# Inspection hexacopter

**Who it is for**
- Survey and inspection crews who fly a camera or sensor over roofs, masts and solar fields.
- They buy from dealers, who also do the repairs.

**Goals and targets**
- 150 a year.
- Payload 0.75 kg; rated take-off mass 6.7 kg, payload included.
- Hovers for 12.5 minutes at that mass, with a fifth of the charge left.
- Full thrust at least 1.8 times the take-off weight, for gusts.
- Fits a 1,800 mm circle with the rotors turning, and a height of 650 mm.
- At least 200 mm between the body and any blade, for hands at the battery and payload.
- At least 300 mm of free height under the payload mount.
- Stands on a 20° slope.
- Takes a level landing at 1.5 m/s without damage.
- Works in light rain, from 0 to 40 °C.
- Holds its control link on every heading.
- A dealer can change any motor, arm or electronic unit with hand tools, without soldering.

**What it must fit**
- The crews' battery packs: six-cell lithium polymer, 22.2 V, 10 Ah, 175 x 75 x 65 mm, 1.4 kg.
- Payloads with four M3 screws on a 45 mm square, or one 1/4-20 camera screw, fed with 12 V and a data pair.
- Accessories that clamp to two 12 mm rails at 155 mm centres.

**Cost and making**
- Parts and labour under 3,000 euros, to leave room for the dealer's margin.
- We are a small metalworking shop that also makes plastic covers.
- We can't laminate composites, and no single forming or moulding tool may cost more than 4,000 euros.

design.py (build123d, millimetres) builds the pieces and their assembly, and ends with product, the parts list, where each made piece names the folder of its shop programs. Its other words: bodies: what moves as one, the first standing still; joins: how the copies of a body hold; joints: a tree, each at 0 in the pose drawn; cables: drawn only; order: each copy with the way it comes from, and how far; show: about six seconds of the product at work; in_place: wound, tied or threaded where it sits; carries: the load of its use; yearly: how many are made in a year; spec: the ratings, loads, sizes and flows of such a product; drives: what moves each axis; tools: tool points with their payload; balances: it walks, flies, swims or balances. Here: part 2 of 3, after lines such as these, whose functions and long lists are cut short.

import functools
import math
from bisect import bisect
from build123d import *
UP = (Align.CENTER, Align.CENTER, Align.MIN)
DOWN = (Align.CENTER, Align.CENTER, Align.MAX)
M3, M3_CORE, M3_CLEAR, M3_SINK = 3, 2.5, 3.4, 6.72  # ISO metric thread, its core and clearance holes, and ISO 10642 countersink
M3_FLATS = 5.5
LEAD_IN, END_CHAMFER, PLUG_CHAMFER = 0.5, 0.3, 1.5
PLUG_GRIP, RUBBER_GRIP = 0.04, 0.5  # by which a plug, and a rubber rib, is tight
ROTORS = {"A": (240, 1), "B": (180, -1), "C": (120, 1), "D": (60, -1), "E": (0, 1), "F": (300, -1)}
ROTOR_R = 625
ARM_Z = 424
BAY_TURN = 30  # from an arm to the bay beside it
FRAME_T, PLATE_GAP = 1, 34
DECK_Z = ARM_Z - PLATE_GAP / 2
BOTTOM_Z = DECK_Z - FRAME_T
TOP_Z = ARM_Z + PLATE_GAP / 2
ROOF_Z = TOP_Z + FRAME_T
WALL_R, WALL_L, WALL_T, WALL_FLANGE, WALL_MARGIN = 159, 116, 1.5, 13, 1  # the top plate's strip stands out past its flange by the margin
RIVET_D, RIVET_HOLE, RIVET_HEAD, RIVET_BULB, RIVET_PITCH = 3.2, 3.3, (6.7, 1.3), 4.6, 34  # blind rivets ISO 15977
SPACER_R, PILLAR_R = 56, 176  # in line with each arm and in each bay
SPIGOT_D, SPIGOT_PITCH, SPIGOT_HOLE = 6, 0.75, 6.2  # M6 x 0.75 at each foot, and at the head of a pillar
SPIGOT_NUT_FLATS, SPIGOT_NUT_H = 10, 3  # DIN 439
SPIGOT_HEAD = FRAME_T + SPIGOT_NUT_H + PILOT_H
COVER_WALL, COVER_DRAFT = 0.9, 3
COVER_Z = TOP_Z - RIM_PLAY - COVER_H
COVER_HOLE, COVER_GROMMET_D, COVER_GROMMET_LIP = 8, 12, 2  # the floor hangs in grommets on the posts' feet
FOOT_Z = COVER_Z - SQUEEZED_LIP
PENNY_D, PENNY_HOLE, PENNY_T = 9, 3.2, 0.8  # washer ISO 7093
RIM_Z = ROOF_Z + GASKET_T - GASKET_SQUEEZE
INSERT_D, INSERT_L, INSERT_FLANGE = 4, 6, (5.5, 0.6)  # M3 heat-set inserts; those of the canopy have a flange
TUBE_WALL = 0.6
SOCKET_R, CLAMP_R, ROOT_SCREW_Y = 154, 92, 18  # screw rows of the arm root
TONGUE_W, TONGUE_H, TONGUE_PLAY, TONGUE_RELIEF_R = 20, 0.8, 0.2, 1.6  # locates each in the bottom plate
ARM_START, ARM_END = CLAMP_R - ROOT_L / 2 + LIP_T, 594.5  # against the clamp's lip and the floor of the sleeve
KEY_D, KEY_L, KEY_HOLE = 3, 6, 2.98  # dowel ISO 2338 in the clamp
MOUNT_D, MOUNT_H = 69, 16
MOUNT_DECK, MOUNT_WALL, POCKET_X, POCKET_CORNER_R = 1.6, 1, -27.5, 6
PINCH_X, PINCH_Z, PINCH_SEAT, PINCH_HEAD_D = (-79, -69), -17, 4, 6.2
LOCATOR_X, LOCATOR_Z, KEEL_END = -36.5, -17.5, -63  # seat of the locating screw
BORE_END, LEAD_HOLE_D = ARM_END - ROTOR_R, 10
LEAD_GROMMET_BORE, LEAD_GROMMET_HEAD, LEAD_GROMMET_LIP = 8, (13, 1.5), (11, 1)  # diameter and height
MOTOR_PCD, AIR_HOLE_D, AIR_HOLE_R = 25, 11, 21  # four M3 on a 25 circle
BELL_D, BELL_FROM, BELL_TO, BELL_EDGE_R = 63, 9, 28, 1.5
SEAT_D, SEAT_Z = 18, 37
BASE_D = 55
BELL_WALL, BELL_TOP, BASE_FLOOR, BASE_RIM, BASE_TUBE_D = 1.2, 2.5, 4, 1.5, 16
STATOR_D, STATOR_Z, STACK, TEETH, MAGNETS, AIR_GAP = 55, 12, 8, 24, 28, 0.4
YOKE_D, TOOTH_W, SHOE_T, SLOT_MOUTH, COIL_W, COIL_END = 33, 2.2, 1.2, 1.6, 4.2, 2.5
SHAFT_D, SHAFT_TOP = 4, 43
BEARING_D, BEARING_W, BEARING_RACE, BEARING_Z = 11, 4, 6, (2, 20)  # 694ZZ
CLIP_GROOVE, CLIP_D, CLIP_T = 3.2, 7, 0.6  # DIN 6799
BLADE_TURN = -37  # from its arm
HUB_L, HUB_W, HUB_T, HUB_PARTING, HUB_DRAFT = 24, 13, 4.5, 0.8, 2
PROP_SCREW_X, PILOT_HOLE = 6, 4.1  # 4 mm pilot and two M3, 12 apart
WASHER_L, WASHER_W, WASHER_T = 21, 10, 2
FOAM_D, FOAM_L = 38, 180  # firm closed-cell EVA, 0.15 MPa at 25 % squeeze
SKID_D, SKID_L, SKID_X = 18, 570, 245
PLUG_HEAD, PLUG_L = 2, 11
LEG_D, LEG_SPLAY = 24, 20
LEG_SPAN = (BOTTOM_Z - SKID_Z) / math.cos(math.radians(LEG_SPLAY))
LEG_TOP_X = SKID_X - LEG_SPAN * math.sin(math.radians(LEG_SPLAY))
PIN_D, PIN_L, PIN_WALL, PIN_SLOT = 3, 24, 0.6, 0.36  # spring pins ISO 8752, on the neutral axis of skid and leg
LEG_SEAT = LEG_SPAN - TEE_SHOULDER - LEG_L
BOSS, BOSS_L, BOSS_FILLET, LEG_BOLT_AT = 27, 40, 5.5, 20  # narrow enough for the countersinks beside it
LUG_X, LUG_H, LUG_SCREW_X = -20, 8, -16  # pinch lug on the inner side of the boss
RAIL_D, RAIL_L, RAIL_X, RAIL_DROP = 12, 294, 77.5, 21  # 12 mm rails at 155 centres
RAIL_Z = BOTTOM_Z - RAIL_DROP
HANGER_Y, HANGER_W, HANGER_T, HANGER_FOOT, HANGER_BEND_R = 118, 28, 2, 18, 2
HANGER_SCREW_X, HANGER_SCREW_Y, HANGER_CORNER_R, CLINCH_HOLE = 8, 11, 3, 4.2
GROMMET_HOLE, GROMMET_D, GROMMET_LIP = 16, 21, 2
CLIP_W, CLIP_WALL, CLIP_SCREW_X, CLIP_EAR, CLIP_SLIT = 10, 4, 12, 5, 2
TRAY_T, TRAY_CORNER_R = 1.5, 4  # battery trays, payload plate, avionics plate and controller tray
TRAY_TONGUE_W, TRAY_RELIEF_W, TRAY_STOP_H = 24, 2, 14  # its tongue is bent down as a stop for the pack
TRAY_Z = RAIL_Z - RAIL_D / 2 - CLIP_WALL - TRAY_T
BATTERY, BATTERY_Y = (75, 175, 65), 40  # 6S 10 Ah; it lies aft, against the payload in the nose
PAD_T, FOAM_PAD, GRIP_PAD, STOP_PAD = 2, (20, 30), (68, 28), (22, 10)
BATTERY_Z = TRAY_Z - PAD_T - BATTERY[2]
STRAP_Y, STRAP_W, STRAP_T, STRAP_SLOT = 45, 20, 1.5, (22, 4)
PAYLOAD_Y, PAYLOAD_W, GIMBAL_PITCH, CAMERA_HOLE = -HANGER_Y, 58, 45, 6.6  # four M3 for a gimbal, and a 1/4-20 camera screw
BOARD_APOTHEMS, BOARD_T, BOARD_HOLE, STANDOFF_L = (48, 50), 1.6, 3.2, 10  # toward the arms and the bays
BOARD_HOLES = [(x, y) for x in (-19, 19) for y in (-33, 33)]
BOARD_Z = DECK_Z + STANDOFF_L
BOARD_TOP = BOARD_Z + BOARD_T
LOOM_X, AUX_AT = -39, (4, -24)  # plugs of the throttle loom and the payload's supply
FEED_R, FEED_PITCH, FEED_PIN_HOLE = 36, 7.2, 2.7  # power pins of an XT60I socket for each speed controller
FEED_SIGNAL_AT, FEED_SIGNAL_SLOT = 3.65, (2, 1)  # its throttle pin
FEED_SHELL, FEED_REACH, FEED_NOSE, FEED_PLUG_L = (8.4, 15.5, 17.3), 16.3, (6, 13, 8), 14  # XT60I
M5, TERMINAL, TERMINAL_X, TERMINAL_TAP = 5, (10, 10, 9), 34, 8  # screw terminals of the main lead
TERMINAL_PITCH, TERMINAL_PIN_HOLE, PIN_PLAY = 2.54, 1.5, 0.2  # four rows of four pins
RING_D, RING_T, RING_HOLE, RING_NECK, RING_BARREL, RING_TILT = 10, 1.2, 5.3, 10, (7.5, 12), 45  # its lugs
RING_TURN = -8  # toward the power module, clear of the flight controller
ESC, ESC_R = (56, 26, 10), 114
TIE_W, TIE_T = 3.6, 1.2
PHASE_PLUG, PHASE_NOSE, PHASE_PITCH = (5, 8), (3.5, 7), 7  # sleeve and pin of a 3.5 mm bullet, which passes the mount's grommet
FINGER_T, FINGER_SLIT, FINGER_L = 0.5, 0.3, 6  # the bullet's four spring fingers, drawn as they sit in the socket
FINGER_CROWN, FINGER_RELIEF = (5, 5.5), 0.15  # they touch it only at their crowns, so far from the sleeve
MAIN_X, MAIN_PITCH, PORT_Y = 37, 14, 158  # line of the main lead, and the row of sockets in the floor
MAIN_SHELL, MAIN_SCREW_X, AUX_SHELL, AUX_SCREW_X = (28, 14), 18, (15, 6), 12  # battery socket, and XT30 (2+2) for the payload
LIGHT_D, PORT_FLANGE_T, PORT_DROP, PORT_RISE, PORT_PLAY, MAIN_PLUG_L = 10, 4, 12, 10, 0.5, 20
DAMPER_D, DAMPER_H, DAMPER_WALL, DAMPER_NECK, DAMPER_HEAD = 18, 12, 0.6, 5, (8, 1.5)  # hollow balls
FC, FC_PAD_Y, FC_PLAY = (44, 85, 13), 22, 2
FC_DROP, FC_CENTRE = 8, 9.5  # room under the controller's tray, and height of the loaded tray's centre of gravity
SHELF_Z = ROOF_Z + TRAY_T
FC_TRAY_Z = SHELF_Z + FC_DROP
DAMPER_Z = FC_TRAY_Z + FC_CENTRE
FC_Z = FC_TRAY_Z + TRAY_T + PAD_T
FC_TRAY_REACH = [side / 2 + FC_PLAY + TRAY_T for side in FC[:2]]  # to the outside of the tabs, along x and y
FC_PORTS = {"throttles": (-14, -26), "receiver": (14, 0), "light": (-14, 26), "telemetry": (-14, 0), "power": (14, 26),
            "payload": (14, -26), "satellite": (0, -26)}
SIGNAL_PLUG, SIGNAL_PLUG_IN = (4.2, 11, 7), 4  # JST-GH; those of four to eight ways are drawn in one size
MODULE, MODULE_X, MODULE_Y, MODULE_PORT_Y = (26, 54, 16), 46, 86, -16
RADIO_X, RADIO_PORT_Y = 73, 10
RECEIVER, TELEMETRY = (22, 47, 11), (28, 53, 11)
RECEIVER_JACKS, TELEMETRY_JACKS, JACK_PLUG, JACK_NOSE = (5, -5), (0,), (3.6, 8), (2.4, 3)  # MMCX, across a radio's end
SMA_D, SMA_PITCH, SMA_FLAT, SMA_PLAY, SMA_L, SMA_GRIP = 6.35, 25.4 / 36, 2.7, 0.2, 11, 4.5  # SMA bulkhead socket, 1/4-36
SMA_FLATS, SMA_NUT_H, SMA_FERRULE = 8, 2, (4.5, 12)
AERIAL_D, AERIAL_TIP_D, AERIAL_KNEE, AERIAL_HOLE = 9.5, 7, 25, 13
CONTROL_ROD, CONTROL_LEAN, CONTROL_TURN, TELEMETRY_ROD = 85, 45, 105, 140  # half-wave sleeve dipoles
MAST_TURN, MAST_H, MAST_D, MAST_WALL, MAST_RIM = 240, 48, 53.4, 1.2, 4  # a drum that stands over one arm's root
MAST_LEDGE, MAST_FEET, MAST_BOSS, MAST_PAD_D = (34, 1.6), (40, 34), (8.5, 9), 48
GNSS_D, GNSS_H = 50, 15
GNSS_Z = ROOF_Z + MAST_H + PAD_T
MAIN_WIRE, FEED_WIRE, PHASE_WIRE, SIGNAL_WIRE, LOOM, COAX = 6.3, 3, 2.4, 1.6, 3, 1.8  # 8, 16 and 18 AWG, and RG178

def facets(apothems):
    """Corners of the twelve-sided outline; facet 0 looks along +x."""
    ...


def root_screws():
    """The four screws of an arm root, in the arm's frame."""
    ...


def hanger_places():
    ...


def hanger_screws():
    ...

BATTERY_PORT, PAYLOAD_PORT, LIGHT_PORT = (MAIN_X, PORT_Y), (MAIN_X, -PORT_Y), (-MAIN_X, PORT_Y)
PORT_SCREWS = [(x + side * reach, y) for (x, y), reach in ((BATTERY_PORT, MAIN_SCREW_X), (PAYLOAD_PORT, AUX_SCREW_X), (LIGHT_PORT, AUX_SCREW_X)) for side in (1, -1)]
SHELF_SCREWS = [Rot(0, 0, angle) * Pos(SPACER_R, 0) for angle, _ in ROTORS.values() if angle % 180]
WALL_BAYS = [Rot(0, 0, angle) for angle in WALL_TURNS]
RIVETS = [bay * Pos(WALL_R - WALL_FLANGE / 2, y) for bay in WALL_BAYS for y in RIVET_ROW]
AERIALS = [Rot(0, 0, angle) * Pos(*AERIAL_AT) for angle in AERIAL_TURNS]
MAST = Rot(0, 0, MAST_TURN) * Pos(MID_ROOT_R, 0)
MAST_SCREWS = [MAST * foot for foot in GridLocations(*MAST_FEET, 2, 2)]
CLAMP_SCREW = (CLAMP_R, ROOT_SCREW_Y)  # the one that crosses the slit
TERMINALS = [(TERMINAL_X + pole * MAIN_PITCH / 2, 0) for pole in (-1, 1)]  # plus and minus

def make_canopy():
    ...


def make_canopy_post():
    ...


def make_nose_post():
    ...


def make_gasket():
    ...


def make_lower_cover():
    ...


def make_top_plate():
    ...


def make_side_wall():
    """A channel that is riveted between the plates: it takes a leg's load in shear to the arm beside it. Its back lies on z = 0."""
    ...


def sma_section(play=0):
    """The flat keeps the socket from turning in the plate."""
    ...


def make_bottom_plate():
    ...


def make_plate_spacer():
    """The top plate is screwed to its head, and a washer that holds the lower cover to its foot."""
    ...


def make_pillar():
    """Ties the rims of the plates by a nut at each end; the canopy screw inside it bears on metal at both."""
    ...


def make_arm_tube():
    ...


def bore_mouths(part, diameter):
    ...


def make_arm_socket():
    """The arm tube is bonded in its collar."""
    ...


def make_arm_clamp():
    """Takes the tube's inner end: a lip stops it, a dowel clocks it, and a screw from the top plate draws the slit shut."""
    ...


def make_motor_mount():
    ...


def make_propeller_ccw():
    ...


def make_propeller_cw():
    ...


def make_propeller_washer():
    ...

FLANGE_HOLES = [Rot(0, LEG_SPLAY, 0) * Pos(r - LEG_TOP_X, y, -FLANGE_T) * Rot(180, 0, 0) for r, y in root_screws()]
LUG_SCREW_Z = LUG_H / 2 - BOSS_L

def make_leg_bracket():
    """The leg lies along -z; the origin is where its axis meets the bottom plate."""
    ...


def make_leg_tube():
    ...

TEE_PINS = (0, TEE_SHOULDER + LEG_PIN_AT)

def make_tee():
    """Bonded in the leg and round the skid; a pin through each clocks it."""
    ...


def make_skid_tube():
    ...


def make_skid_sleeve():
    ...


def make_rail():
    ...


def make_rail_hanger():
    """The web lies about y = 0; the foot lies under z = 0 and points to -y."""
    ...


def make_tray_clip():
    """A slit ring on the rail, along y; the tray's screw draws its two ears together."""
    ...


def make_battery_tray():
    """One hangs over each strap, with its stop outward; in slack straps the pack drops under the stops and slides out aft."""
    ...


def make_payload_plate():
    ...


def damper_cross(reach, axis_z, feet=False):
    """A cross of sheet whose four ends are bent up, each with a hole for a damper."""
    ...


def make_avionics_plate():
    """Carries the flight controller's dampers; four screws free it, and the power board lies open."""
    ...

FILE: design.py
def make_controller_tray():
    """The four dampers point at its centre of gravity, so that a push from the side doesn't rock the gyroscopes."""
    return damper_cross(FC_TRAY_REACH, FC_CENTRE)


def pad(size):
    with BuildPart() as foam:
        with BuildSketch():
            RectangleRounded(*size, 2)
        extrude(amount=PAD_T)
    return foam.part


def make_grip_pad():
    return pad(GRIP_PAD)


def make_stop_pad():
    return pad(STOP_PAD)


def make_mounting_pad():
    return pad(FOAM_PAD)


def make_mast_pad():
    return ring(MAST_PAD_D, MAST_LEDGE[0], PAD_T)


def make_mast():
    """The receiver is taped to the ledge inside its rim. Its feet stand next to the arm's clamp and socket, where the plate is stiff."""
    with BuildPart() as mast:
        add(ring(MAST_D, MAST_D - 2 * MAST_WALL, MAST_H + MAST_RIM))
        with Locations((0, 0, MAST_H - MAST_LEDGE[1])):
            add(ring(MAST_D, *MAST_LEDGE))
        with GridLocations(*MAST_FEET, 2, 2):
            Cylinder(MAST_BOSS[0] / 2, MAST_BOSS[1], align=UP)
            Cylinder(INSERT_D / 2, INSERT_L + 1, align=UP, mode=Mode.SUBTRACT)
    return mast.part


def make_power_board():
    with BuildPart() as board:
        with BuildSketch() as outline:
            Polygon(*facets(BOARD_APOTHEMS * 6), align=None)
            fillet(outline.vertices(), 6)
            with PolarLocations(FEED_R + FEED_SIGNAL_AT, 6, BAY_TURN):
                SlotOverall(*FEED_SIGNAL_SLOT, rotation=90, mode=Mode.SUBTRACT)
        extrude(amount=BOARD_T)
        with Locations(*TERMINALS):
            with GridLocations(TERMINAL_PITCH, TERMINAL_PITCH, 4, 4):
                Hole(TERMINAL_PIN_HOLE / 2)
        with Locations(*BOARD_HOLES):
            Hole(BOARD_HOLE / 2)
        with PolarLocations(FEED_R, 6, BAY_TURN):
            with GridLocations(0, FEED_PITCH, 1, 2):
                Hole(FEED_PIN_HOLE / 2)
    return board.part


# The bought motor, part by part

def ring(outside, bore, height):
    with BuildPart() as plain:
        Cylinder(outside / 2, height, align=UP)
        Hole(bore / 2)
    return plain.part


def make_motor_base():
    with BuildPart() as base:
        Cylinder(BASE_D / 2, BELL_FROM - 0.5, align=UP)
        with Locations((0, 0, BASE_FLOOR)):
            Cylinder(BASE_D / 2 - BASE_RIM, BELL_FROM, align=UP, mode=Mode.SUBTRACT)
        Cylinder(BASE_TUBE_D / 2 + 1.5, STATOR_Z, align=UP)
        Cylinder(BASE_TUBE_D / 2, BEARING_Z[1] + BEARING_W, align=UP)
        Hole(BEARING_D / 2 - 1)
        Cylinder(BEARING_D / 2, BEARING_Z[0] + BEARING_W, align=UP, mode=Mode.SUBTRACT)
        with Locations((0, 0, BEARING_Z[1])):
            Cylinder(BEARING_D / 2, BEARING_W, align=UP, mode=Mode.SUBTRACT)
        with PolarLocations(AIR_HOLE_R, 6):
            Hole(AIR_HOLE_D / 2 - 1)
        with PolarLocations(MOTOR_PCD / 2, 4, 45):
            Hole(M3 / 2)
    return base.part


@functools.cache
def make_motor_stator():
    with BuildPart() as stator:
        with BuildSketch(Plane.XY.offset(STATOR_Z)):
            Circle(STATOR_D / 2)
            Circle(STATOR_D / 2 - SHOE_T, mode=Mode.SUBTRACT)
            with PolarLocations(STATOR_D / 2, TEETH, 180 / TEETH):
                Rectangle(4 * SHOE_T, SLOT_MOUTH, mode=Mode.SUBTRACT)
            with PolarLocations(STATOR_D / 2 - SHOE_T / 2, TEETH):
                Rectangle((STATOR_D - YOKE_D) / 2, TOOTH_W, align=(Align.MAX, Align.CENTER))
            Circle(YOKE_D / 2)
            Circle(BASE_TUBE_D / 2, mode=Mode.SUBTRACT)
        extrude(amount=STACK)
    return stator.part


def make_motor_windings():
    inner, outer = YOKE_D / 2 + 0.5, STATOR_D / 2 - SHOE_T - 0.4
    with BuildPart() as windings:
        with Locations((0, 0, STATOR_Z + STACK / 2)):
            with PolarLocations((inner + outer) / 2, TEETH):
                Box(outer - inner, COIL_W, STACK + 2 * COIL_END)
                Box(outer - inner, TOOTH_W, STACK, mode=Mode.SUBTRACT)
        with BuildSketch(Plane.XY.offset(STATOR_Z - COIL_END + 0.5)):  # the wires that link the coils
            Circle(inner + 1.5)
            Circle(inner - 1, mode=Mode.SUBTRACT)
        extrude(amount=-1.5)
    return windings.part


def make_motor_bell():
    with BuildPart() as bell:
        with Locations((0, 0, BELL_FROM)):
            Cylinder(BELL_D / 2, BELL_TO - BELL_FROM, align=UP)
        fillet(bell.edges().sort_by(Axis.Z)[-1], BELL_EDGE_R)
        Cylinder(BELL_D / 2 - BELL_WALL, BELL_TO - BELL_TOP, align=UP, mode=Mode.SUBTRACT)
        with Locations((0, 0, BELL_TO)):
            Cylinder(SEAT_D / 2, SEAT_Z - BELL_TO, align=UP)
            Cylinder(BEARING_RACE / 2, BELL_TO - BEARING_Z[1] - BEARING_W, align=DOWN)  # bears on the upper inner ring
        Hole(SHAFT_D / 2)
        with Locations((0, 0, SEAT_Z)):
            with PolarLocations(PROP_SCREW_X, 2):
                Hole(M3 / 2, SEAT_Z - BELL_TO - 1)
    return bell.part


def make_motor_magnets():
    back = BELL_D / 2 - BELL_WALL
    with BuildPart() as magnets:
        with BuildSketch(Plane.XY.offset(STATOR_Z)):
            Circle(back)
            Circle(STATOR_D / 2 + AIR_GAP, mode=Mode.SUBTRACT)
            with PolarLocations(back - 0.5, MAGNETS):
                Rectangle(4, 1.2, align=(Align.MAX, Align.CENTER), mode=Mode.SUBTRACT)
        extrude(amount=STACK)
    return magnets.part


def make_motor_shaft():
    with BuildPart() as shaft:
        with Locations((0, 0, SHAFT_TOP)):
            Cylinder(SHAFT_D / 2, SHAFT_TOP - 0.2, align=DOWN)
        chamfer(shaft.edges().filter_by(GeomType.CIRCLE), 0.3)
        with Locations((0, 0, BEARING_Z[0] - CLIP_T - 0.05)):
            add(ring(CLIP_D, CLIP_GROOVE, CLIP_T + 0.05), mode=Mode.SUBTRACT)
    return shaft.part


def make_motor_circlip():
    with BuildPart() as clip:
        add(ring(CLIP_D, CLIP_GROOVE, CLIP_T))
        with Locations((CLIP_D / 2, 0)):
            Box(CLIP_D, CLIP_GROOVE - 0.5, CLIP_T, align=UP, mode=Mode.SUBTRACT)
    return clip.part


def make_bearing_outer():
    return ring(BEARING_D, BEARING_RACE + 0.1, BEARING_W)


def make_bearing_inner():
    return ring(BEARING_RACE, SHAFT_D, BEARING_W)


# Other bought units

def case(size, corner_r=2, ports=()):
    """A unit's housing, on z = 0, with a signal socket in its top at each port."""
    with BuildPart() as unit:
        Box(*size, align=UP)
        fillet(unit.edges().filter_by(Axis.Z), corner_r)
        chamfer(unit.faces().sort_by(Axis.Z)[-1].edges(), 0.8)
        for x, y in ports:
            with Locations((x, y, size[2] - SIGNAL_PLUG_IN)):
                add(keyed_plug(SIGNAL_PLUG, PLUG_GRIP), mode=Mode.SUBTRACT)
    return unit.part


def keyed_plug(size, under=0):
    """A plug along z, keyed by two chamfers; its socket is a little under that size."""
    with BuildPart() as plug:
        Box(size[0] - under, size[1] - under, size[2], align=UP)
        chamfer(plug.edges().filter_by(Axis.Z).group_by(Axis.X)[0], size[0] / 5)
    return plug.part


def make_signal_plug():
    return keyed_plug(SIGNAL_PLUG)


def make_phase_plug():
    """Its sleeve stands on z = 0, and its barrel-shaped nose, hollow and slit, points down into the socket."""
    crown, length = PHASE_NOSE[0] / 2, PHASE_NOSE[1]
    shank = crown - FINGER_RELIEF
    with BuildPart() as plug:
        with BuildSketch(Plane.XZ):
            Polygon((crown - FINGER_T, 0), (crown - FINGER_T, -length), (shank - FINGER_RELIEF, -length), (crown, -FINGER_CROWN[1]), (crown, -FINGER_CROWN[0]), (shank, 0), align=None)
        revolve(axis=Axis.Z)
        Cylinder(PHASE_PLUG[0] / 2, PHASE_PLUG[1], align=UP)
        with Locations((0, 0, -length)):
            with PolarLocations(0, 2, angular_range=180):
                Box(PHASE_PLUG[0], FINGER_SLIT, FINGER_L, align=UP, mode=Mode.SUBTRACT)
    return plug.part


def make_aerial_plug():
    with BuildPart() as plug:
        Cylinder(JACK_PLUG[0] / 2, JACK_PLUG[1], align=UP)
        Cylinder(JACK_NOSE[0] / 2, JACK_NOSE[1], align=DOWN)
        chamfer(plug.edges().sort_by(Axis.Z)[0], END_CHAMFER)
    return plug.part


def make_feed_plug():
    with BuildPart() as plug:
        add(keyed_plug((*FEED_SHELL[:2], FEED_PLUG_L)))
        with Locations((0, 0, -FEED_NOSE[2])):
            add(keyed_plug(FEED_NOSE))
    return plug.part


PHASE_MOUTHS = [Pos(-ESC[0] / 2, k * PHASE_PITCH, ESC[2] / 2) * Rot(0, -90, 0) for k in (-1, 0, 1)]
FEED_MOUTH = Pos(FEED_REACH, 0, FEED_SHELL[0] / 2) * Rot(0, 90, 0)


def make_feed_socket():
    """Lies on the board with its power pins at the origin and its mouth toward +x; the smaller pins aren't drawn"""
    with BuildPart() as socket:
        with Locations(FEED_MOUTH * Pos(0, 0, -FEED_SHELL[2])):
            add(keyed_plug(FEED_SHELL))
        with Locations(FEED_MOUTH * Pos(0, 0, -FEED_NOSE[2])):
            add(keyed_plug(FEED_NOSE, PLUG_GRIP), mode=Mode.SUBTRACT)
        with GridLocations(0, FEED_PITCH, 1, 2):
            Cylinder((FEED_PIN_HOLE - PIN_PLAY) / 2, 4 * BOARD_T)
    return socket.part


def make_board_terminal():
    with BuildPart() as terminal:
        Box(*TERMINAL, align=UP)
        with GridLocations(TERMINAL_PITCH, TERMINAL_PITCH, 4, 4):
            Cylinder((TERMINAL_PIN_HOLE - PIN_PLAY) / 2, 2 * BOARD_T, align=DOWN)
        with Locations((0, 0, TERMINAL[2])):
            Hole(M5 / 2, TERMINAL_TAP)
    return terminal.part


RING_ROOT = Pos(0, RING_NECK, RING_T / 2) * Rot(RING_TILT - 90, 0, 0)


def make_ring_lug():
    with BuildPart() as lug:
        with BuildSketch():
            Circle(RING_D / 2)
            Rectangle(RING_BARREL[0] - 1, RING_NECK + RING_T, align=(Align.CENTER, Align.MIN))
        extrude(amount=RING_T)
        Hole(RING_HOLE / 2)
        with Locations(RING_ROOT):
            Cylinder(RING_BARREL[0] / 2, RING_BARREL[1], align=UP)
    return lug.part


def make_speed_controller():
    with BuildPart() as controller:
        add(case(ESC))
        with Locations(*PHASE_MOUTHS):
            Cylinder((PHASE_NOSE[0] - PLUG_GRIP) / 2, PHASE_NOSE[1] + LEAD_IN, align=DOWN, mode=Mode.SUBTRACT)
        with Locations((0, 0, ESC[2])):
            with GridLocations(0, 4, 1, 5):  # cooling fins
                Box(ESC[0] - 16, 2, 1.5, align=DOWN, mode=Mode.SUBTRACT)
    return controller.part


def band(inside, thickness, width):
    """A closed strap round a rectangle that stands on z = 0, in the plane x = 0."""
    with BuildPart() as loop:
        with BuildSketch(Plane.YZ):
            with Locations((0, inside[1] / 2)):
                RectangleRounded(inside[0] + 2 * thickness, inside[1] + 2 * thickness, thickness)
                Rectangle(*inside, mode=Mode.SUBTRACT)
        extrude(amount=width / 2, both=True)
    return loop.part


def make_cable_tie():
    with BuildPart() as tie:
        add(band((ESC[1], ESC[2] + FRAME_T), TIE_T, TIE_W))
        with Locations((0, ESC[1] / 2 - 4, ESC[2] + FRAME_T)):
            Box(6.2, 6.4, 4.6, align=UP)
    return tie.part


def make_battery_strap():
    with BuildPart() as strap:
        add(band((BATTERY[0], BATTERY[2] + PAD_T + TRAY_T), STRAP_T, STRAP_W))
        with Locations((0, 0, -STRAP_T)):
            Box(STRAP_W, BATTERY[0] - 15, STRAP_T, align=DOWN)  # the hook-and-loop lap
    return strap.part


def make_battery():
    with BuildPart() as pack:
        Box(*BATTERY, align=UP)
        fillet(pack.edges(), 3)
    return pack.part


def make_flight_controller():
    return case(FC, 4, FC_PORTS.values())


def make_power_module():
    return case(MODULE, 2, [(0, MODULE_PORT_Y)])


def jack_mouths(size, jacks):
    return [Pos(x, -size[1] / 2, size[2] / 2) * Rot(90, 0, 0) for x in jacks]


def radio(size, jacks):
    with BuildPart() as unit:
        add(case(size, 2, [(0, RADIO_PORT_Y)]))
        with Locations(*jack_mouths(size, jacks)):
            Cylinder((JACK_NOSE[0] - PLUG_GRIP) / 2, JACK_NOSE[1] + LEAD_IN, align=DOWN, mode=Mode.SUBTRACT)
    return unit.part


def make_control_receiver():
    return radio(RECEIVER, RECEIVER_JACKS)


def make_telemetry_radio():
    return radio(TELEMETRY, TELEMETRY_JACKS)


def make_aerial_socket():
    """Its hexagon lies on the bottom plate, and its thread looks down."""
    with BuildPart() as socket:
        with BuildSketch():
            RegularPolygon(SMA_FLATS / 2, 6, major_radius=False)
        extrude(amount=SMA_NUT_H)
        Cylinder(SMA_FERRULE[0] / 2, SMA_FERRULE[1], align=UP)
        extrude(sma_section(), amount=-SMA_L)
    return socket.part


def aerial(rod, lean):
    """Screws onto a socket at z = 0 and hangs down; from its knee the rod leans toward +x."""
    with BuildPart() as dipole:
        Cylinder(AERIAL_D / 2, AERIAL_KNEE, align=DOWN)
        with Locations(Pos(0, 0, -AERIAL_KNEE) * Rot(0, -lean, 0)):
            Sphere(AERIAL_D / 2 + LEAD_IN)
            Cone(AERIAL_TIP_D / 2, AERIAL_D / 2, rod, align=DOWN)
        fillet(dipole.faces().filter_by(GeomType.PLANE).sort_by(Axis.Z)[0].edges(), AERIAL_TIP_D / 3)
        Hole(SMA_D / 2, SMA_GRIP)
    return dipole.part


def make_control_aerial():
    return aerial(CONTROL_ROD, CONTROL_LEAN)


def make_telemetry_aerial():
    return aerial(TELEMETRY_ROD, 0)


def make_satellite_receiver():
    with BuildPart() as puck:
        Cylinder(GNSS_D / 2, GNSS_H, align=UP)
        fillet(puck.edges().sort_by(Axis.Z)[-1], 5)
    return puck.part


def port_flange(screw_x, width):
    with BuildPart() as flange:
        with BuildSketch():
            SlotOverall(2 * screw_x + 8, width + 3)
        extrude(amount=PORT_FLANGE_T)
        with PolarLocations(screw_x, 2):
            Hole(M3 / 2)
    return flange.part


def plug_nose(size):
    return size[1] - 2.5, size[0] - 2.5, PORT_DROP - 2


def panel_socket(size, screw_x):
    """Its flange lies on the bottom plate, and its mouth looks down."""
    with BuildPart() as socket:
        add(port_flange(screw_x, size[1]))
        with BuildSketch(Plane.XY.offset(-PORT_DROP)):
            RectangleRounded(*size, 2.5)
        extrude(amount=PORT_DROP + PORT_RISE)
        with Locations(Pos(0, 0, -PORT_DROP) * Rot(0, 0, 90)):
            add(keyed_plug(plug_nose(size), PLUG_GRIP), mode=Mode.SUBTRACT)
    return socket.part


def make_battery_socket():
    return panel_socket(MAIN_SHELL, MAIN_SCREW_X)


def make_payload_socket():
    return panel_socket(AUX_SHELL, AUX_SCREW_X)


def make_battery_plug():
    with BuildPart() as plug:
        with BuildSketch():
            RectangleRounded(*MAIN_SHELL, 2.5)
        extrude(amount=-MAIN_PLUG_L)
        with Locations(Rot(0, 0, 90)):
            add(keyed_plug(plug_nose(MAIN_SHELL)))
    return plug.part


def make_status_light():
    with BuildPart() as light:
        with Locations((0, 0, PORT_RISE)):
            Cylinder(LIGHT_D / 2, PORT_RISE + PORT_DROP, align=DOWN)
        fillet(light.edges().sort_by(Axis.Z)[0], LIGHT_D / 2 - 1)
        add(port_flange(AUX_SCREW_X, LIGHT_D))
    return light.part


def make_damper():
    """A hollow ball that stands on z = 0, with a neck and a head for the plate at each end."""
    neck, ball, (head_d, head_h), half = DAMPER_NECK / 2, DAMPER_D / 2, DAMPER_HEAD, DAMPER_H / 2
    with BuildPart() as damper:
        with BuildSketch(Plane.XZ.shift_origin((0, 0, half))):
            with BuildLine():
                Polyline((head_d / 2, half), (neck, half), (neck, half + TRAY_T), (head_d / 2, half + TRAY_T), (neck, half + TRAY_T + head_h),
                         (neck - DAMPER_WALL, half + TRAY_T + head_h), (neck - DAMPER_WALL, half - DAMPER_WALL), (head_d / 2 - DAMPER_WALL, half - DAMPER_WALL))
                TangentArc((ball, 0), (head_d / 2, half), tangent=(0, 1))
                TangentArc((ball - DAMPER_WALL, 0), (head_d / 2 - DAMPER_WALL, half - DAMPER_WALL), tangent=(0, 1))
                mirror(about=Plane.XZ)
            make_face()
        revolve(axis=Axis.Z)
    return damper.part


def panel_grommet(outside, hole, bore, lip, panel):
    """The panel lies in its groove, under z = 0."""
    with BuildPart() as grommet:
        with Locations((0, 0, lip / 2), (0, 0, -panel - lip / 2)):
            Cylinder(outside / 2, lip)
        fillet(grommet.edges().filter_by(GeomType.CIRCLE), 0.4 * lip)
        Cylinder(hole / 2, panel, align=DOWN)
        Hole(bore / 2)
        fillet(bore_mouths(grommet.part, bore), 0.2 * lip)
    return grommet.part


def make_grommet():
    return panel_grommet(GROMMET_D, GROMMET_HOLE, RAIL_D, GROMMET_LIP, HANGER_T)


def make_cover_grommet():
    return panel_grommet(COVER_GROMMET_D, COVER_HOLE, SPIGOT_D, COVER_GROMMET_LIP, COVER_WALL)


def make_lead_grommet():
    """Its head lies on the floor of the mount's bore, at z = 0, and its lip spreads in the pocket."""
    wall = POCKET_X - BORE_END
    with BuildPart() as grommet:
        Cylinder(LEAD_GROMMET_HEAD[0] / 2, LEAD_GROMMET_HEAD[1], align=UP)
        Cylinder(LEAD_HOLE_D / 2, wall, align=DOWN)
        with Locations((0, 0, -wall)):
            Cone(LEAD_HOLE_D / 2 - LEAD_IN, LEAD_GROMMET_LIP[0] / 2, LEAD_GROMMET_LIP[1], align=DOWN)
        Hole(LEAD_GROMMET_BORE / 2)
    return grommet.part


def end_plug(diameter):
    """Its head stands on the tube's end at z = 0, and its ribs grip the bore."""
    with BuildPart() as plug:
        Cylinder(diameter / 2, PLUG_HEAD, align=UP)
        chamfer(plug.edges().sort_by(Axis.Z)[-1], PLUG_CHAMFER)
        Cylinder(diameter / 2 - TUBE_WALL - 0.6, PLUG_L, align=DOWN)
        with Locations(*[(0, 0, -k * PLUG_L / 4) for k in (1, 2, 3)]):
            Cylinder((diameter + RUBBER_GRIP) / 2 - TUBE_WALL, 1)
        Cylinder(diameter / 2 - 3, PLUG_L, align=DOWN, mode=Mode.SUBTRACT)
    return plug.part


def make_skid_plug():
    return end_plug(SKID_D)


def make_rail_plug():
    return end_plug(RAIL_D)


# Fasteners

def screw(length, head, d=M3):
    """head: the half outline of the head, from the shank round to the axis."""
    with BuildPart() as fastener:
        with BuildSketch(Plane.XZ):
            Polygon((0, -length), (d / 2 - 0.35, -length), (d / 2, 0.35 - length), *head, align=None)
        revolve(axis=Axis.Z)
        with BuildSketch(Plane.XY.offset(head[-1][1])):
            RegularPolygon(d / 3, 6, major_radius=False)
        extrude(amount=-1.1, mode=Mode.SUBTRACT)
    return fastener.part


@functools.cache
def make_button_screw(length):
    return screw(length, [(1.5, 0), (2.85, 0), (2.85, 0.3), (2.3, 1.1), (1.3, 1.65), (0, 1.65)])


def make_cap_screw(length):
    return screw(length, [(1.5, 0), (2.75, 0), (2.75, 2.7), (2.5, 3), (0, 3)])


def make_countersunk_screw(length):
    return screw(length, [(1.5, -1.86), (M3_SINK / 2, 0), (0, 0)])


def make_terminal_screw(length):
    return screw(length, [(2.5, 0), (4.75, 0), (4.75, 0.4), (4.3, 1.1), (1.9, 2.75), (0, 2.75)], M5)


def make_dowel():
    with BuildPart() as dowel:
        Cylinder(KEY_D / 2, KEY_L, align=UP)
        chamfer(dowel.edges().filter_by(GeomType.CIRCLE), END_CHAMFER)
    return dowel.part


def make_spring_pin():
    with BuildPart() as pin:
        Cylinder(PIN_D / 2, PIN_L)
        chamfer(pin.edges().filter_by(GeomType.CIRCLE), PIN_WALL / 2)
        Hole(PIN_D / 2 - PIN_WALL)
        with Locations((0, -PIN_D / 2)):
            Box(PIN_SLOT, PIN_D, PIN_L, mode=Mode.SUBTRACT)
    return pin.part


def thin_nut(thread, flats, height):
    with BuildPart() as nut:
        Cylinder(0.58 * flats, height, align=UP)
        chamfer(nut.edges().filter_by(GeomType.CIRCLE), 0.06 * flats)
        with BuildSketch():
            RegularPolygon(flats / 2, 6, major_radius=False)
        extrude(amount=height, mode=Mode.INTERSECT)
        Hole(thread / 2)
        chamfer(bore_mouths(nut.part, thread), END_CHAMFER)
    return nut.part


def make_spigot_nut():
    return thin_nut(SPIGOT_D, SPIGOT_NUT_FLATS, SPIGOT_NUT_H)


def make_aerial_nut():
    return thin_nut(SMA_D, SMA_FLATS, SMA_NUT_H)


def make_cover_washer():
    return ring(PENNY_D, PENNY_HOLE, PENNY_T)


def make_wall_rivet():
    """As set through a plate and a wall's flange, with its head on z = 0; the mandrel's stub is drawn in one with it"""
    shank, back, (head_d, head_h) = RIVET_D / 2, -FRAME_T - WALL_T, RIVET_HEAD
    with BuildPart() as rivet:
        with BuildSketch(Plane.XZ):
            with BuildLine():
                Polyline((0, head_h), (0, back - RIVET_D), (shank, back - RIVET_D))
                ThreePointArc((shank, back - RIVET_D), (RIVET_BULB / 2, back - shank), (shank, back))
                Polyline((shank, back), (shank, 0), (head_d / 2, 0), (head_d / 2, head_h / 3))
                TangentArc((0, head_h), (head_d / 2, head_h / 3), tangent=(1, 0))
            make_face()
        revolve(axis=Axis.Z)
    return rivet.part


def make_lock_nut():
    with BuildPart() as nut:
        with BuildSketch():
            RegularPolygon(M3_FLATS / 2, 6, major_radius=False)
        extrude(amount=2.4)
        Cylinder(5.2 / 2, 4, align=UP)
        Hole(M3 / 2)
    return nut.part


def make_standoff():
    with BuildPart() as standoff:
        Cylinder(0.59 * M3_FLATS, STANDOFF_L, align=UP)
        chamfer(standoff.edges().filter_by(GeomType.CIRCLE), 0.08 * M3_FLATS)
        with BuildSketch():
            RegularPolygon(M3_FLATS / 2, 6, major_radius=False, rotation=30)
        extrude(amount=STANDOFF_L, mode=Mode.INTERSECT)
        Hole(M3 / 2)
    return standoff.part


def make_clinch_nut():
    with BuildPart() as nut:
        Cylinder(6.3 / 2, 1.5, align=UP)
        Cylinder(CLINCH_HOLE / 2, 0.9, align=DOWN)
        Hole(M3 / 2)
    return nut.part


def make_insert():
    with BuildPart() as insert:
        Cylinder(INSERT_D / 2, INSERT_L, align=DOWN)
        Hole(M3 / 2)
    return insert.part


def make_post_insert():
    """Its flange stands on z = 0."""
    with BuildPart() as insert:
        Cylinder(INSERT_FLANGE[0] / 2, INSERT_FLANGE[1], align=UP)
        Cylinder(INSERT_D / 2, INSERT_L, align=UP)
        Hole(M3 / 2)
    return insert.part


# Places

FLIP, ALONG_X, ALONG_Y = Rot(180, 0, 0), Rot(0, 90, 0), Rot(-90, 0, 0)

TURNS = [Rot(0, 0, angle) for angle, _ in ROTORS.values()]
HANDS = [hand for _, hand in ROTORS.values()]
ARMS = [turn * Pos(0, 0, ARM_Z) for turn in TURNS]
BAYS = [turn * Rot(0, 0, BAY_TURN) for turn in TURNS]
NOSE_BAY, OTHER_BAYS = BAYS[0], BAYS[1:]
TIPS = [arm * Pos(ROTOR_R, 0) for arm in ARMS]
MOTORS = [tip * Pos(0, 0, MOUNT_H / 2) for tip in TIPS]
BELLS = [motor * Rot(0, 0, BLADE_TURN) for motor in MOTORS]
SIDES = [Rot(0, 0, 0), Rot(0, 0, 180)]
LEGLESS = [turn for turn, (angle, _) in zip(TURNS, ROTORS.values()) if angle % 180]
LEGS = [side * Pos(LEG_TOP_X, 0, BOTTOM_Z) * Rot(0, -LEG_SPLAY, 0) for side in SIDES]
TEES = [leg * Pos(0, 0, -LEG_SPAN) for leg in LEGS]
SKID_ENDS = [tee * Rot(-90 * end, 0, 0) * Pos(0, 0, SKID_L / 2) for tee in TEES for end in (1, -1)]
HANGERS = [Pos(0, 0, BOTTOM_Z) * place for place in hanger_places()]
RAIL_ENDS = [Pos(x, end * RAIL_L / 2, RAIL_Z) * Rot(-90 * end, 0, 0) for end in (1, -1) for x in (RAIL_X, -RAIL_X)]
TRAY_CLIPS, PAYLOAD_CLIPS = ([Pos(side * RAIL_X, middle + y, RAIL_Z) * Rot(0, 0, 90 - 90 * side) for side in (1, -1) for y in (-reach, reach)]
                             for middle, reach in ((BATTERY_Y, STRAP_Y), (PAYLOAD_Y, GIMBAL_PITCH / 2)))
STOPS = [Pos(RAIL_X, HANGER_Y + side * (HANGER_T / 2 + GROMMET_LIP + CLIP_W / 2), RAIL_Z) for side in (-1, 1)]  # clips that keep the rails from sliding
CLIPS = TRAY_CLIPS + PAYLOAD_CLIPS + STOPS
TRAYS = [Pos(0, BATTERY_Y, TRAY_Z) * side * Pos(0, STRAP_Y) for side in reversed(SIDES)]
FRAME_POSTS = [*(turn * Pos(SPACER_R, 0) for turn in TURNS), *(bay * Pos(PILLAR_R, 0) for bay in BAYS)]
PILLARS = FRAME_POSTS[len(TURNS):]
WALLS = [bay * Plane((WALL_R, 0, ARM_Z), x_dir=(0, 1, 0), z_dir=(-1, 0, 0)).location for bay in WALL_BAYS]
DAMPERS = [Rot(0, 0, turn) * Pos(reach, 0, DAMPER_Z) * ALONG_X for turn, reach in zip(range(0, 360, 90), 2 * FC_TRAY_REACH)]
FEEDS = [bay * Pos(FEED_R, 0, BOARD_TOP) for bay in BAYS]
CONTROLLERS = [bay * Pos(ESC_R, 0, DECK_Z) for bay in BAYS]
UNIT_Z = ROOF_Z + PAD_T
UNITS = {
    "receiver": Pos(RADIO_X, 0, UNIT_Z),
    "telemetry": Rot(0, 0, 180) * Pos(RADIO_X, 0, UNIT_Z),
    "power": Pos(MODULE_X, MODULE_Y, UNIT_Z),
}
UNIT_PORTS = {unit: UNITS[unit] * Pos(0, y, size[2])
              for unit, y, size in (("receiver", RADIO_PORT_Y, RECEIVER), ("telemetry", RADIO_PORT_Y, TELEMETRY), ("power", MODULE_PORT_Y, MODULE))}
SIGNAL_PORTS = [*(Pos(x, y, FC_Z + FC[2]) for x, y in FC_PORTS.values()), *UNIT_PORTS.values()]
JACKS = [UNITS[unit] * mouth for unit, size, jacks in (("receiver", RECEIVER, RECEIVER_JACKS), ("telemetry", TELEMETRY, TELEMETRY_JACKS)) for mouth in jack_mouths(size, jacks)]
AERIAL_Z = DECK_Z - SMA_L + SMA_GRIP
PADS = [Pos(0, FC_PAD_Y, FC_Z), Pos(0, -FC_PAD_Y, FC_Z), *UNITS.values(), Pos(0, 0, SHELF_Z + PAD_T)]  # the last stops the tray in a hard landing


def copies(piece, places, local=Location()):
    return [place * local * piece for place in places]


def at(points, z):
    return [Pos(x, y, z) for x, y in points]


if __name__ == "__main__":
    m3x6, m3x8, m3x12, insert = make_button_screw(6), make_button_screw(8), make_button_screw(12), make_insert()
    assembly = Compound(children=[
        Pos(0, 0, BOTTOM_Z) * make_bottom_plate(),  # Bottom plate-1
        Pos(0, 0, TOP_Z) * make_top_plate(),  # Top plate-1
        *copies(make_side_wall(), WALLS),  # Side wall
        *copies(make_wall_rivet(), [rivet * face for face in (Pos(0, 0, BOTTOM_Z) * FLIP, Pos(0, 0, ROOF_Z)) for rivet in RIVETS]),  # Wall rivet
        Pos(0, 0, COVER_Z) * make_lower_cover(),  # Lower cover-1
        *copies(make_cover_grommet(), FRAME_POSTS, Pos(0, 0, COVER_Z + COVER_WALL)),  # Cover grommet
        *copies(make_cover_washer(), FRAME_POSTS, Pos(0, 0, FOOT_Z - PENNY_T)),  # Cover washer
        Pos(0, 0, RIM_Z) * make_canopy(),  # Canopy-1
        Pos(0, 0, ROOF_Z) * make_gasket(),  # Gasket-1
        NOSE_BAY * Pos(PILLAR_R, 0, RIM_Z) * make_nose_post(),  # Nose post-1
        *copies(make_canopy_post(), OTHER_BAYS, Pos(PILLAR_R, 0, RIM_Z)),  # Canopy post
        *copies(make_post_insert(), PILLARS, Pos(0, 0, TOP_Z + SPIGOT_HEAD)),  # Post insert
        *copies(make_pillar(), PILLARS, Pos(0, 0, DECK_Z)),  # Pillar
        *copies(make_cap_screw(55), PILLARS, Pos(0, 0, FOOT_Z - PENNY_T) * FLIP),  # Canopy screw
        *copies(make_plate_spacer(), TURNS, Pos(SPACER_R, 0, DECK_Z)),  # Plate spacer
        *copies(make_spigot_nut(), FRAME_POSTS, Pos(0, 0, BOTTOM_Z) * FLIP),  # Post nut
        *copies(make_spigot_nut(), PILLARS, Pos(0, 0, ROOF_Z)),  # Pillar nut
        *copies(m3x8, SIDES, Pos(SPACER_R, 0, ROOF_Z)),  # Spacer screw
        *copies(m3x8, TURNS, Pos(SPACER_R, 0, FOOT_Z - PENNY_T) * FLIP),  # Cover screw

        *copies(make_arm_socket(), ARMS, Pos(SOCKET_R, 0)),  # Arm socket
        *copies(make_arm_clamp(), ARMS, Pos(CLAMP_R, 0)),  # Arm clamp
        *copies(make_dowel(), TURNS, Pos(CLAMP_R, 0, DECK_Z - TONGUE_H)),  # Arm dowel
        *copies(m3x8, [turn * place * FLIP for turn in LEGLESS for place in at(root_screws(), BOTTOM_Z)]),  # Root screw
        *copies(m3x8, [turn * place for turn in TURNS for place in at([point for point in root_screws() if point != CLAMP_SCREW], ROOF_Z)]),  # Socket screw
        *copies(make_button_screw(25), TURNS, Pos(*CLAMP_SCREW, ROOF_Z)),  # Clamp screw
        *copies(make_arm_tube(), ARMS, Pos(ARM_START, 0)),  # Arm tube
        *copies(make_motor_mount(), TIPS),  # Motor mount
        *copies(make_button_screw(10), [tip * Pos(x, PINCH_SEAT, PINCH_Z) for tip in TIPS for x in PINCH_X], ALONG_Y),  # Pinch screw
        *copies(m3x6, TIPS, Pos(LOCATOR_X, 0, LOCATOR_Z) * FLIP),  # Locating screw
        *copies(make_lead_grommet(), TIPS, Pos(BORE_END, 0) * Rot(0, -90, 0)),  # Lead grommet
        *copies(m3x6, [motor * Rot(0, 0, a) for motor in MOTORS for a in range(45, 360, 90)], Pos(MOTOR_PCD / 2, 0, -MOUNT_DECK) * FLIP),  # Motor screw

        *copies(make_motor_base(), MOTORS),  # Motor base
        *copies(make_motor_stator(), MOTORS),  # Motor stator
        *copies(make_motor_windings(), MOTORS),  # Motor windings
        *copies(make_bearing_outer(), [motor * Pos(0, 0, z) for motor in MOTORS for z in BEARING_Z]),  # Motor bearing outer ring
        *copies(make_bearing_inner(), [bell * Pos(0, 0, z) for bell in BELLS for z in BEARING_Z]),  # Motor bearing inner ring
        *copies(make_motor_bell(), BELLS),  # Motor bell
        *copies(make_motor_magnets(), BELLS),  # Motor magnets
        *copies(make_motor_shaft(), BELLS),  # Motor shaft
        *copies(make_motor_circlip(), BELLS, Pos(0, 0, BEARING_Z[0] - CLIP_T)),  # Motor circlip
        *copies(make_propeller_ccw(), [bell for bell, hand in zip(BELLS, HANDS) if hand > 0], Pos(0, 0, SEAT_Z)),  # Propeller CCW
        *copies(make_propeller_cw(), [bell for bell, hand in zip(BELLS, HANDS) if hand < 0], Pos(0, 0, SEAT_Z)),  # Propeller CW
        *copies(make_propeller_washer(), BELLS, Pos(0, 0, SEAT_Z + HUB_T)),  # Propeller washer
        *copies(m3x12, [bell * Pos(side * PROP_SCREW_X, 0, SEAT_Z + HUB_T + WASHER_T) for bell in BELLS for side in (1, -1)]),  # Propeller screw

        *copies(make_leg_bracket(), LEGS),  # Leg bracket
        *copies(make_countersunk_screw(12), [leg * hole for leg in LEGS for hole in FLANGE_HOLES]),  # Bracket screw
        *copies(make_button_screw(25), LEGS, Pos(LUG_SCREW_X, BOSS / 2, LUG_SCREW_Z) * ALONG_Y),  # Lug screw
        *copies(make_leg_tube(), LEGS, Pos(0, 0, -LEG_SEAT) * ALONG_X),  # Leg tube
        *copies(make_button_screw(32), LEGS, Pos(0, BOSS / 2, -LEG_BOLT_AT) * ALONG_Y),  # Leg bolt
        *copies(make_lock_nut(), LEGS, Pos(0, -BOSS / 2, -LEG_BOLT_AT) * Rot(90, 0, 0)),  # Leg nut
        *copies(make_tee(), TEES),  # Skid tee
        *copies(make_skid_tube(), TEES, Pos(0, PLUG_HEAD - SKID_L / 2) * Rot(0, 0, 90)),  # Skid tube
        *copies(make_spring_pin(), [tee * Pos(0, 0, z) for tee in TEES for z in TEE_PINS], ALONG_X),  # Tee pin
        *copies(make_skid_sleeve(), SKID_ENDS),  # Skid sleeve
        *copies(make_skid_plug(), SKID_ENDS, Pos(0, 0, -PLUG_HEAD)),  # Skid plug

        *copies(make_rail_hanger(), HANGERS),  # Rail hanger
        *copies(make_clinch_nut(), [hanger * place for hanger in HANGERS for place in hanger_screws()], Pos(0, 0, -HANGER_T) * FLIP),  # Hanger nut
        *copies(m3x6, [hanger * place for hanger in HANGERS for place in hanger_screws()], Pos(0, 0, FRAME_T)),  # Hanger screw
        *copies(make_grommet(), HANGERS, Pos(0, HANGER_T / 2, -RAIL_DROP) * ALONG_Y),  # Rail grommet
        *copies(make_rail(), at([(RAIL_X, -RAIL_L / 2), (-RAIL_X, -RAIL_L / 2)], RAIL_Z), Rot(0, 0, 90)),  # Payload rail
        *copies(make_rail_plug(), RAIL_ENDS),  # Rail plug
        *copies(make_tray_clip(), CLIPS),  # Tray clip
        *copies(insert, CLIPS, Pos(-CLIP_SCREW_X, 0, RAIL_D / 2 + CLIP_WALL)),  # Clip insert
        *copies(make_button_screw(20), TRAY_CLIPS + PAYLOAD_CLIPS, Pos(-CLIP_SCREW_X, 0, TRAY_Z - RAIL_Z) * FLIP),  # Tray screw
        *copies(make_button_screw(20), STOPS, Pos(-CLIP_SCREW_X, 0, -RAIL_D / 2 - CLIP_WALL) * FLIP),  # Stop screw
        Pos(0, PAYLOAD_Y, TRAY_Z) * make_payload_plate(),  # Payload plate-1
        *copies(make_battery_tray(), TRAYS),  # Battery tray
        *copies(make_grip_pad(), TRAYS, Pos(0, 0, -PAD_T)),  # Grip pad
        *copies(make_stop_pad(), TRAYS, Pos(0, BATTERY[1] / 2 - STRAP_Y, STOP_PAD[1] / 2 - TRAY_STOP_H) * ALONG_Y),  # Stop pad
        Pos(0, BATTERY_Y, BATTERY_Z) * make_battery(),  # Battery-1
        *copies(make_battery_strap(), TRAYS, Pos(0, 0, BATTERY_Z - TRAY_Z) * Rot(0, 0, 90)),  # Battery strap

        Pos(0, 0, BOARD_Z) * make_power_board(),  # Power board-1
        *copies(make_standoff(), at(BOARD_HOLES, DECK_Z)),  # Board standoff
        *copies(m3x6, at(BOARD_HOLES, BOTTOM_Z), FLIP),  # Standoff screw
        *copies(m3x6, at(BOARD_HOLES, BOARD_TOP)),  # Board screw
        *copies(make_feed_socket(), FEEDS),  # Feed socket
        *copies(make_feed_plug(), FEEDS, FEED_MOUTH),  # Feed plug
        *copies(make_board_terminal(), at(TERMINALS, BOARD_TOP)),  # Board terminal
        *copies(make_ring_lug(), at(TERMINALS, BOARD_TOP + TERMINAL[2]), Rot(0, 0, RING_TURN)),  # Ring lug
        *copies(make_terminal_screw(8), at(TERMINALS, BOARD_TOP + TERMINAL[2] + RING_T)),  # Terminal screw
        *copies(make_speed_controller(), CONTROLLERS),  # Speed controller
        *copies(make_cable_tie(), CONTROLLERS, Pos(0, 0, -FRAME_T)),  # Cable tie
        *copies(make_phase_plug(), [controller * mouth for controller in CONTROLLERS for mouth in PHASE_MOUTHS]),  # Phase plug
        Pos(*BATTERY_PORT, DECK_Z) * make_battery_socket(),  # Battery socket-1
        Pos(*BATTERY_PORT, DECK_Z - PORT_DROP) * make_battery_plug(),  # Battery plug-1
        Pos(*PAYLOAD_PORT, DECK_Z) * make_payload_socket(),  # Payload socket-1
        Pos(*LIGHT_PORT, DECK_Z) * make_status_light(),  # Status light-1
        *copies(m3x6, at(PORT_SCREWS, BOTTOM_Z), FLIP),  # Port screw

        Pos(0, 0, ROOF_Z) * make_avionics_plate(),  # Avionics plate-1
        *copies(m3x8, SHELF_SCREWS, Pos(0, 0, SHELF_Z)),  # Avionics screw
        *copies(make_damper(), DAMPERS),  # Damper
        Pos(0, 0, FC_TRAY_Z) * make_controller_tray(),  # Controller tray-1
        Pos(0, 0, FC_Z) * make_flight_controller(),  # Flight controller-1
        MAST * Pos(0, 0, ROOF_Z) * make_mast(),  # Satellite mast-1
        *copies(insert, MAST_SCREWS, Pos(0, 0, ROOF_Z) * FLIP),  # Mast insert
        *copies(m3x6, MAST_SCREWS, Pos(0, 0, TOP_Z) * FLIP),  # Mast screw
        MAST * Pos(0, 0, GNSS_Z - PAD_T) * make_mast_pad(),  # Mast pad-1
        MAST * Pos(0, 0, GNSS_Z) * make_satellite_receiver(),  # Satellite receiver-1
        UNITS["receiver"] * make_control_receiver(),  # Control receiver-1
        UNITS["telemetry"] * make_telemetry_radio(),  # Telemetry radio-1
        UNITS["power"] * make_power_module(),  # Power module-1
        *copies(make_mounting_pad(), PADS, Pos(0, 0, -PAD_T)),  # Mounting pad
        *copies(make_signal_plug(), SIGNAL_PORTS, Pos(0, 0, -SIGNAL_PLUG_IN)),  # Signal plug
        *copies(make_aerial_plug(), JACKS),  # Aerial plug
        *copies(make_aerial_socket(), AERIALS, Pos(0, 0, DECK_Z)),  # Aerial socket
        *copies(make_aerial_nut(), AERIALS, Pos(0, 0, BOTTOM_Z) * FLIP),  # Aerial nut
        *copies(make_control_aerial(), AERIALS[:2], Pos(0, 0, AERIAL_Z) * Rot(0, 0, CONTROL_TURN)),  # Control aerial
        AERIALS[2] * Pos(0, 0, AERIAL_Z) * make_telemetry_aerial(),  # Telemetry aerial-1
    ])


# Leads

def lead(d, finish, corners, place=Location()):
    """A cable along straight runs, bent at each corner on 3.4 diameters."""
    points, radius = [(place * Pos(corner)).position for corner in corners], 3.4 * d
    through = [(points[0], (points[1] - points[0]).normalized())]
    for a, b, c in zip(points, points[1:], points[2:]):
        u, v = (b - a).normalized(), (c - b).normalized()
        half = math.radians(u.get_angle(v)) / 2
        middle = (b + (v - u).normalized() * radius * (1 / math.cos(half) - 1), (u + v).normalized())
        through += [(b - u * radius * math.tan(half), u), middle, (b + v * radius * math.tan(half), v)] if half > 0.1 else [middle]
    through.append((points[-1], (points[-1] - points[-2]).normalized()))
    return {"d": d, "finish": finish, "through": [["frame", [round(x, 2) for x in p], [round(x, 3) for x in heading]] for p, heading in through]}


def in_bay(r, y, z):
    return Vector(r, y, z).rotate(Axis.Z, BAY_TURN)


ESC_Z, FEED_Z, OVER_Z, ARCH_Z = DECK_Z + ESC[2] / 2, BOARD_TOP + FEED_SHELL[0] / 2, TOP_Z - 7, FC_Z + FC[2] + 19
ESC_OUT, PHASE_OUT, FEED_OUT = ESC_R + ESC[0] / 2, ESC_R - ESC[0] / 2 - PHASE_PLUG[1], FEED_R + FEED_REACH + FEED_PLUG_L
PLUG_TOP, MODULE_Z = SIGNAL_PLUG[2] - SIGNAL_PLUG_IN, UNIT_Z + MODULE[2] / 2
POLES = {-1: "red silicone", 1: "black silicone"}


def phase_lead(k):
    """Under the feed plug, round into the clamp, along the inside of the tube, and up through the mount to the windings."""
    y, spread, end_r = k * PHASE_PITCH, -k * (PHASE_WIRE + 0.2), ROTOR_R - AIR_HOLE_R
    return [in_bay(PHASE_OUT, y, ESC_Z), in_bay(PHASE_OUT - 15 - 3 * k, y, ESC_Z), (69 - 3 * k, spread, ARM_Z - 6), (SOCKET_R, spread, ARM_Z),
            (end_r, spread, ARM_Z), (end_r, spread, ARM_Z + MOUNT_H / 2 + STATOR_Z - COIL_END)]


def feed_lead(y):
    """From its plug over the speed controller and back into its outer end: the loop is the slack for unplugging."""
    return [in_bay(r, y, z) for r, z in ((FEED_OUT, FEED_Z), (FEED_OUT + 10, FEED_Z), (FEED_OUT + 28, OVER_Z), (ESC_OUT + 12, OVER_Z), (ESC_OUT + 12, ESC_Z), (ESC_OUT, ESC_Z))]


def main_leads(offset):
    """From the pack's end to the plug; from the socket to the power module; and on to a lug on the board."""
    x, module_x, pack_z = MAIN_X + offset, MODULE_X + offset, BATTERY_Z + BATTERY[2] / 3
    inlet, outlet = MODULE_Y + MODULE[1] / 2, MODULE_Y - MODULE[1] / 2
    barrel = Pos(TERMINAL_X + offset, 0, BOARD_TOP + TERMINAL[2]) * Rot(0, 0, RING_TURN) * RING_ROOT * Pos(0, 0, RING_BARREL[1])
    lug = barrel.position
    crest = (barrel * Pos(0, 0, (MODULE_Z - lug.Z) / math.sin(math.radians(RING_TILT)))).position
    return ([(x - MAIN_X / 2, BATTERY_Y + BATTERY[1] / 2, pack_z), (x, PORT_Y, pack_z), (x, PORT_Y, DECK_Z - PORT_DROP - MAIN_PLUG_L)],
            [(x, PORT_Y, DECK_Z + PORT_RISE), (x, PORT_Y, MODULE_Z), (module_x, inlet + 6, MODULE_Z), (module_x, inlet, MODULE_Z)],
            [(module_x, outlet, MODULE_Z), (module_x, outlet - 7, MODULE_Z), crest, lug])


def payload_lead(offset):
    (x0, y0), (x1, y1), z = AUX_AT, PAYLOAD_PORT, TOP_Z - 3
    return [(x + offset, y, height) for x, y, height in ((x0, y0, BOARD_TOP), (x0, y0, z), (x1 / 2, -70, z), (x1 / 2, -120, z), (x1 - 3, y1, z), (x1 - 3, y1, DECK_Z + PORT_RISE))]


def aerial_lead(k, corners):
    """From a radio's plug over the top plate, and down outside the wall to an aerial's socket."""
    plug, socket = (JACKS[k] * Pos(0, 0, JACK_PLUG[1])).position, AERIALS[k].position
    level = [(x, y, plug.Z) for x, y in [(plug.X, corners[0][1]), *corners, (socket.X, socket.Y)]]
    return lead(COAX, "brown pvc", [plug, *level, (socket.X, socket.Y, DECK_Z + SMA_FERRULE[1])])


def to_controller(port, corners):
    """On from the last corner, and down into that plug of the flight controller."""
    return lead(LOOM, "black silicone", [*corners, (*FC_PORTS[port], corners[-1][2]), (*FC_PORTS[port], FC_Z + FC[2] + PLUG_TOP)])


# Order of assembly

ABOVE, BELOW = [0, 0, 1], [0, 0, -1]


def names(piece, count, group=0):
    """The copies of a piece: count of them, in the given group of that size."""
    return [f"{piece}-{group * count + n + 1}" for n in range(count)]


def put(parts, side, travel):
    return {"put": parts, "from": side, "travel": travel}


def way(place, direction):
    return [round(v, 5) for v in (Location((0, 0, 0), place.orientation) * Pos(direction)).position]


MOTOR_FIXED = {"Motor base": 1, "Motor stator": 1, "Motor windings": 1, "Motor bearing outer ring": 2}
MOTOR_TURNING = {"Motor bell": 1, "Motor magnets": 1, "Motor shaft": 1, "Motor bearing inner ring": 2, "Motor circlip": 1}


def motor_parts(parts, k):
    return [name for piece, count in parts.items() for name in names(piece, count, k)]


def propeller_name(k):
    return f"Propeller {'CCW' if HANDS[k] > 0 else 'CW'}-{k // 2 + 1}"


def arm_steps(k):
    out, back, beside = (way(ARMS[k], v) for v in ((1, 0, 0), (-1, 0, 0), (0, 1, 0)))
    return [{"group": f"arm {k + 1}", "steps": [
        {"put": names("Motor mount", 1, k)},
        put(names("Lead grommet", 1, k), back, 65),
        put(motor_parts(MOTOR_FIXED | MOTOR_TURNING, k), ABOVE, 40),
        put(names("Motor screw", 4, k), BELOW, 30),
        put(names("Locating screw", 1, k), BELOW, 20),
        put(names("Arm tube", 1, k), back, 60),
        put(names("Pinch screw", 2, k), beside, 30)]},
        put([f"@arm {k + 1}"], out, 160)]  # with adhesive on the stretch that ends in the collar; the frame is the jig while it cures


def clamp_steps(k):
    return [{"group": f"clamp {k + 1}", "steps": [{"put": names("Arm clamp", 1, k)}, put(names("Arm dowel", 1, k), BELOW, 10)]},
            put([f"@clamp {k + 1}"], ABOVE, 40)]


def hanger_steps(k):
    return [{"group": f"hanger {k + 1}", "steps": [
        {"put": names("Rail hanger", 1, k)},
        put(names("Hanger nut", 2, k), BELOW, 10),
        put(names("Rail grommet", 1, k), way(HANGERS[k], (0, 1, 0)), 10)]},
        put([f"@hanger {k + 1}"], BELOW, 30)]


def leg_steps(k):
    up, down, fore, aft, out = (way(LEGS[k], v) for v in ((0, 0, 1), (0, 0, -1), (0, 1, 0), (0, -1, 0), (1, 0, 0)))
    sleeves, plugs = names("Skid sleeve", 2, k), names("Skid plug", 2, k)
    return [{"group": f"leg {k + 1}", "steps": [
        {"put": names("Skid tee", 1, k)},
        put(names("Skid tube", 1, k), aft, SKID_L),
        put(plugs[:1], fore, 20), put(plugs[1:], aft, 20),
        put(sleeves[:1], fore, FOAM_L + 10), put(sleeves[1:], aft, FOAM_L + 10),
        put(names("Leg tube", 1, k), up, 50),
        put(names("Tee pin", 2, k), out, 30)]},
        put([f"@leg {k + 1}"], down, 50), put(names("Leg bolt", 1, k), fore, 40), put(names("Leg nut", 1, k), aft, 10),
        put(names("Lug screw", 1, k), fore, 30)]


def post_steps(k, post):
    return [{"group": f"post {k + 1}", "steps": [{"put": [post]}, put(names("Post insert", 1, k), BELOW, 12)]}, put([f"@post {k + 1}"], ABOVE, 20)]


def clip_steps(k):
    return [{"group": f"clip {k + 1}", "steps": [{"put": names("Tray clip", 1, k)}, put(names("Clip insert", 1, k), ABOVE, 10)]}]


def tray_steps(k):
    return [{"group": f"battery tray {k + 1}", "steps": [
        {"put": names("Battery tray", 1, k)},
        put(names("Grip pad", 1, k) + names("Stop pad", 1, k), BELOW, 20),
        *[put([f"@clip {clip + 1}"], ABOVE, 20) for clip in (k, k + 2)],
        put([f"Tray screw-{clip + 1}" for clip in (k, k + 2)], BELOW, 25)]}]


POSTS = ["Nose post-1", *names("Canopy post", 5)]
PADDED = [("Controller tray-1", "Flight controller-1")] * 2 + [("Top plate-1", f"{unit}-1") for unit in ("Control receiver", "Telemetry radio", "Power module")] + [("Avionics plate-1",)]
PLUGGED = ["Flight controller-1"] * len(FC_PORTS) + ["Control receiver-1", "Telemetry radio-1", "Power module-1"]
MOTOR = "brushless outrunner motor 5508, 320 KV, closed bell, 22.2 V, 20 A, shaft 4"
PROPELLER = "carbon propeller 15 x 6.5 inch, {}, balanced, with a 4 mm pilot and two M3 holes 12 apart"
SPIGOT_NUT = "thin hexagon nut DIN 439 M6 x 0.75"
TUBE_GREY, FITTING_GREY = "#505252 anodised", "#4a4c4c anodised"


def made(name, material, finish, **more):
    return {name: {"folder": name.lower().replace(" ", "_"), "material": material, "finish": finish, **more}}
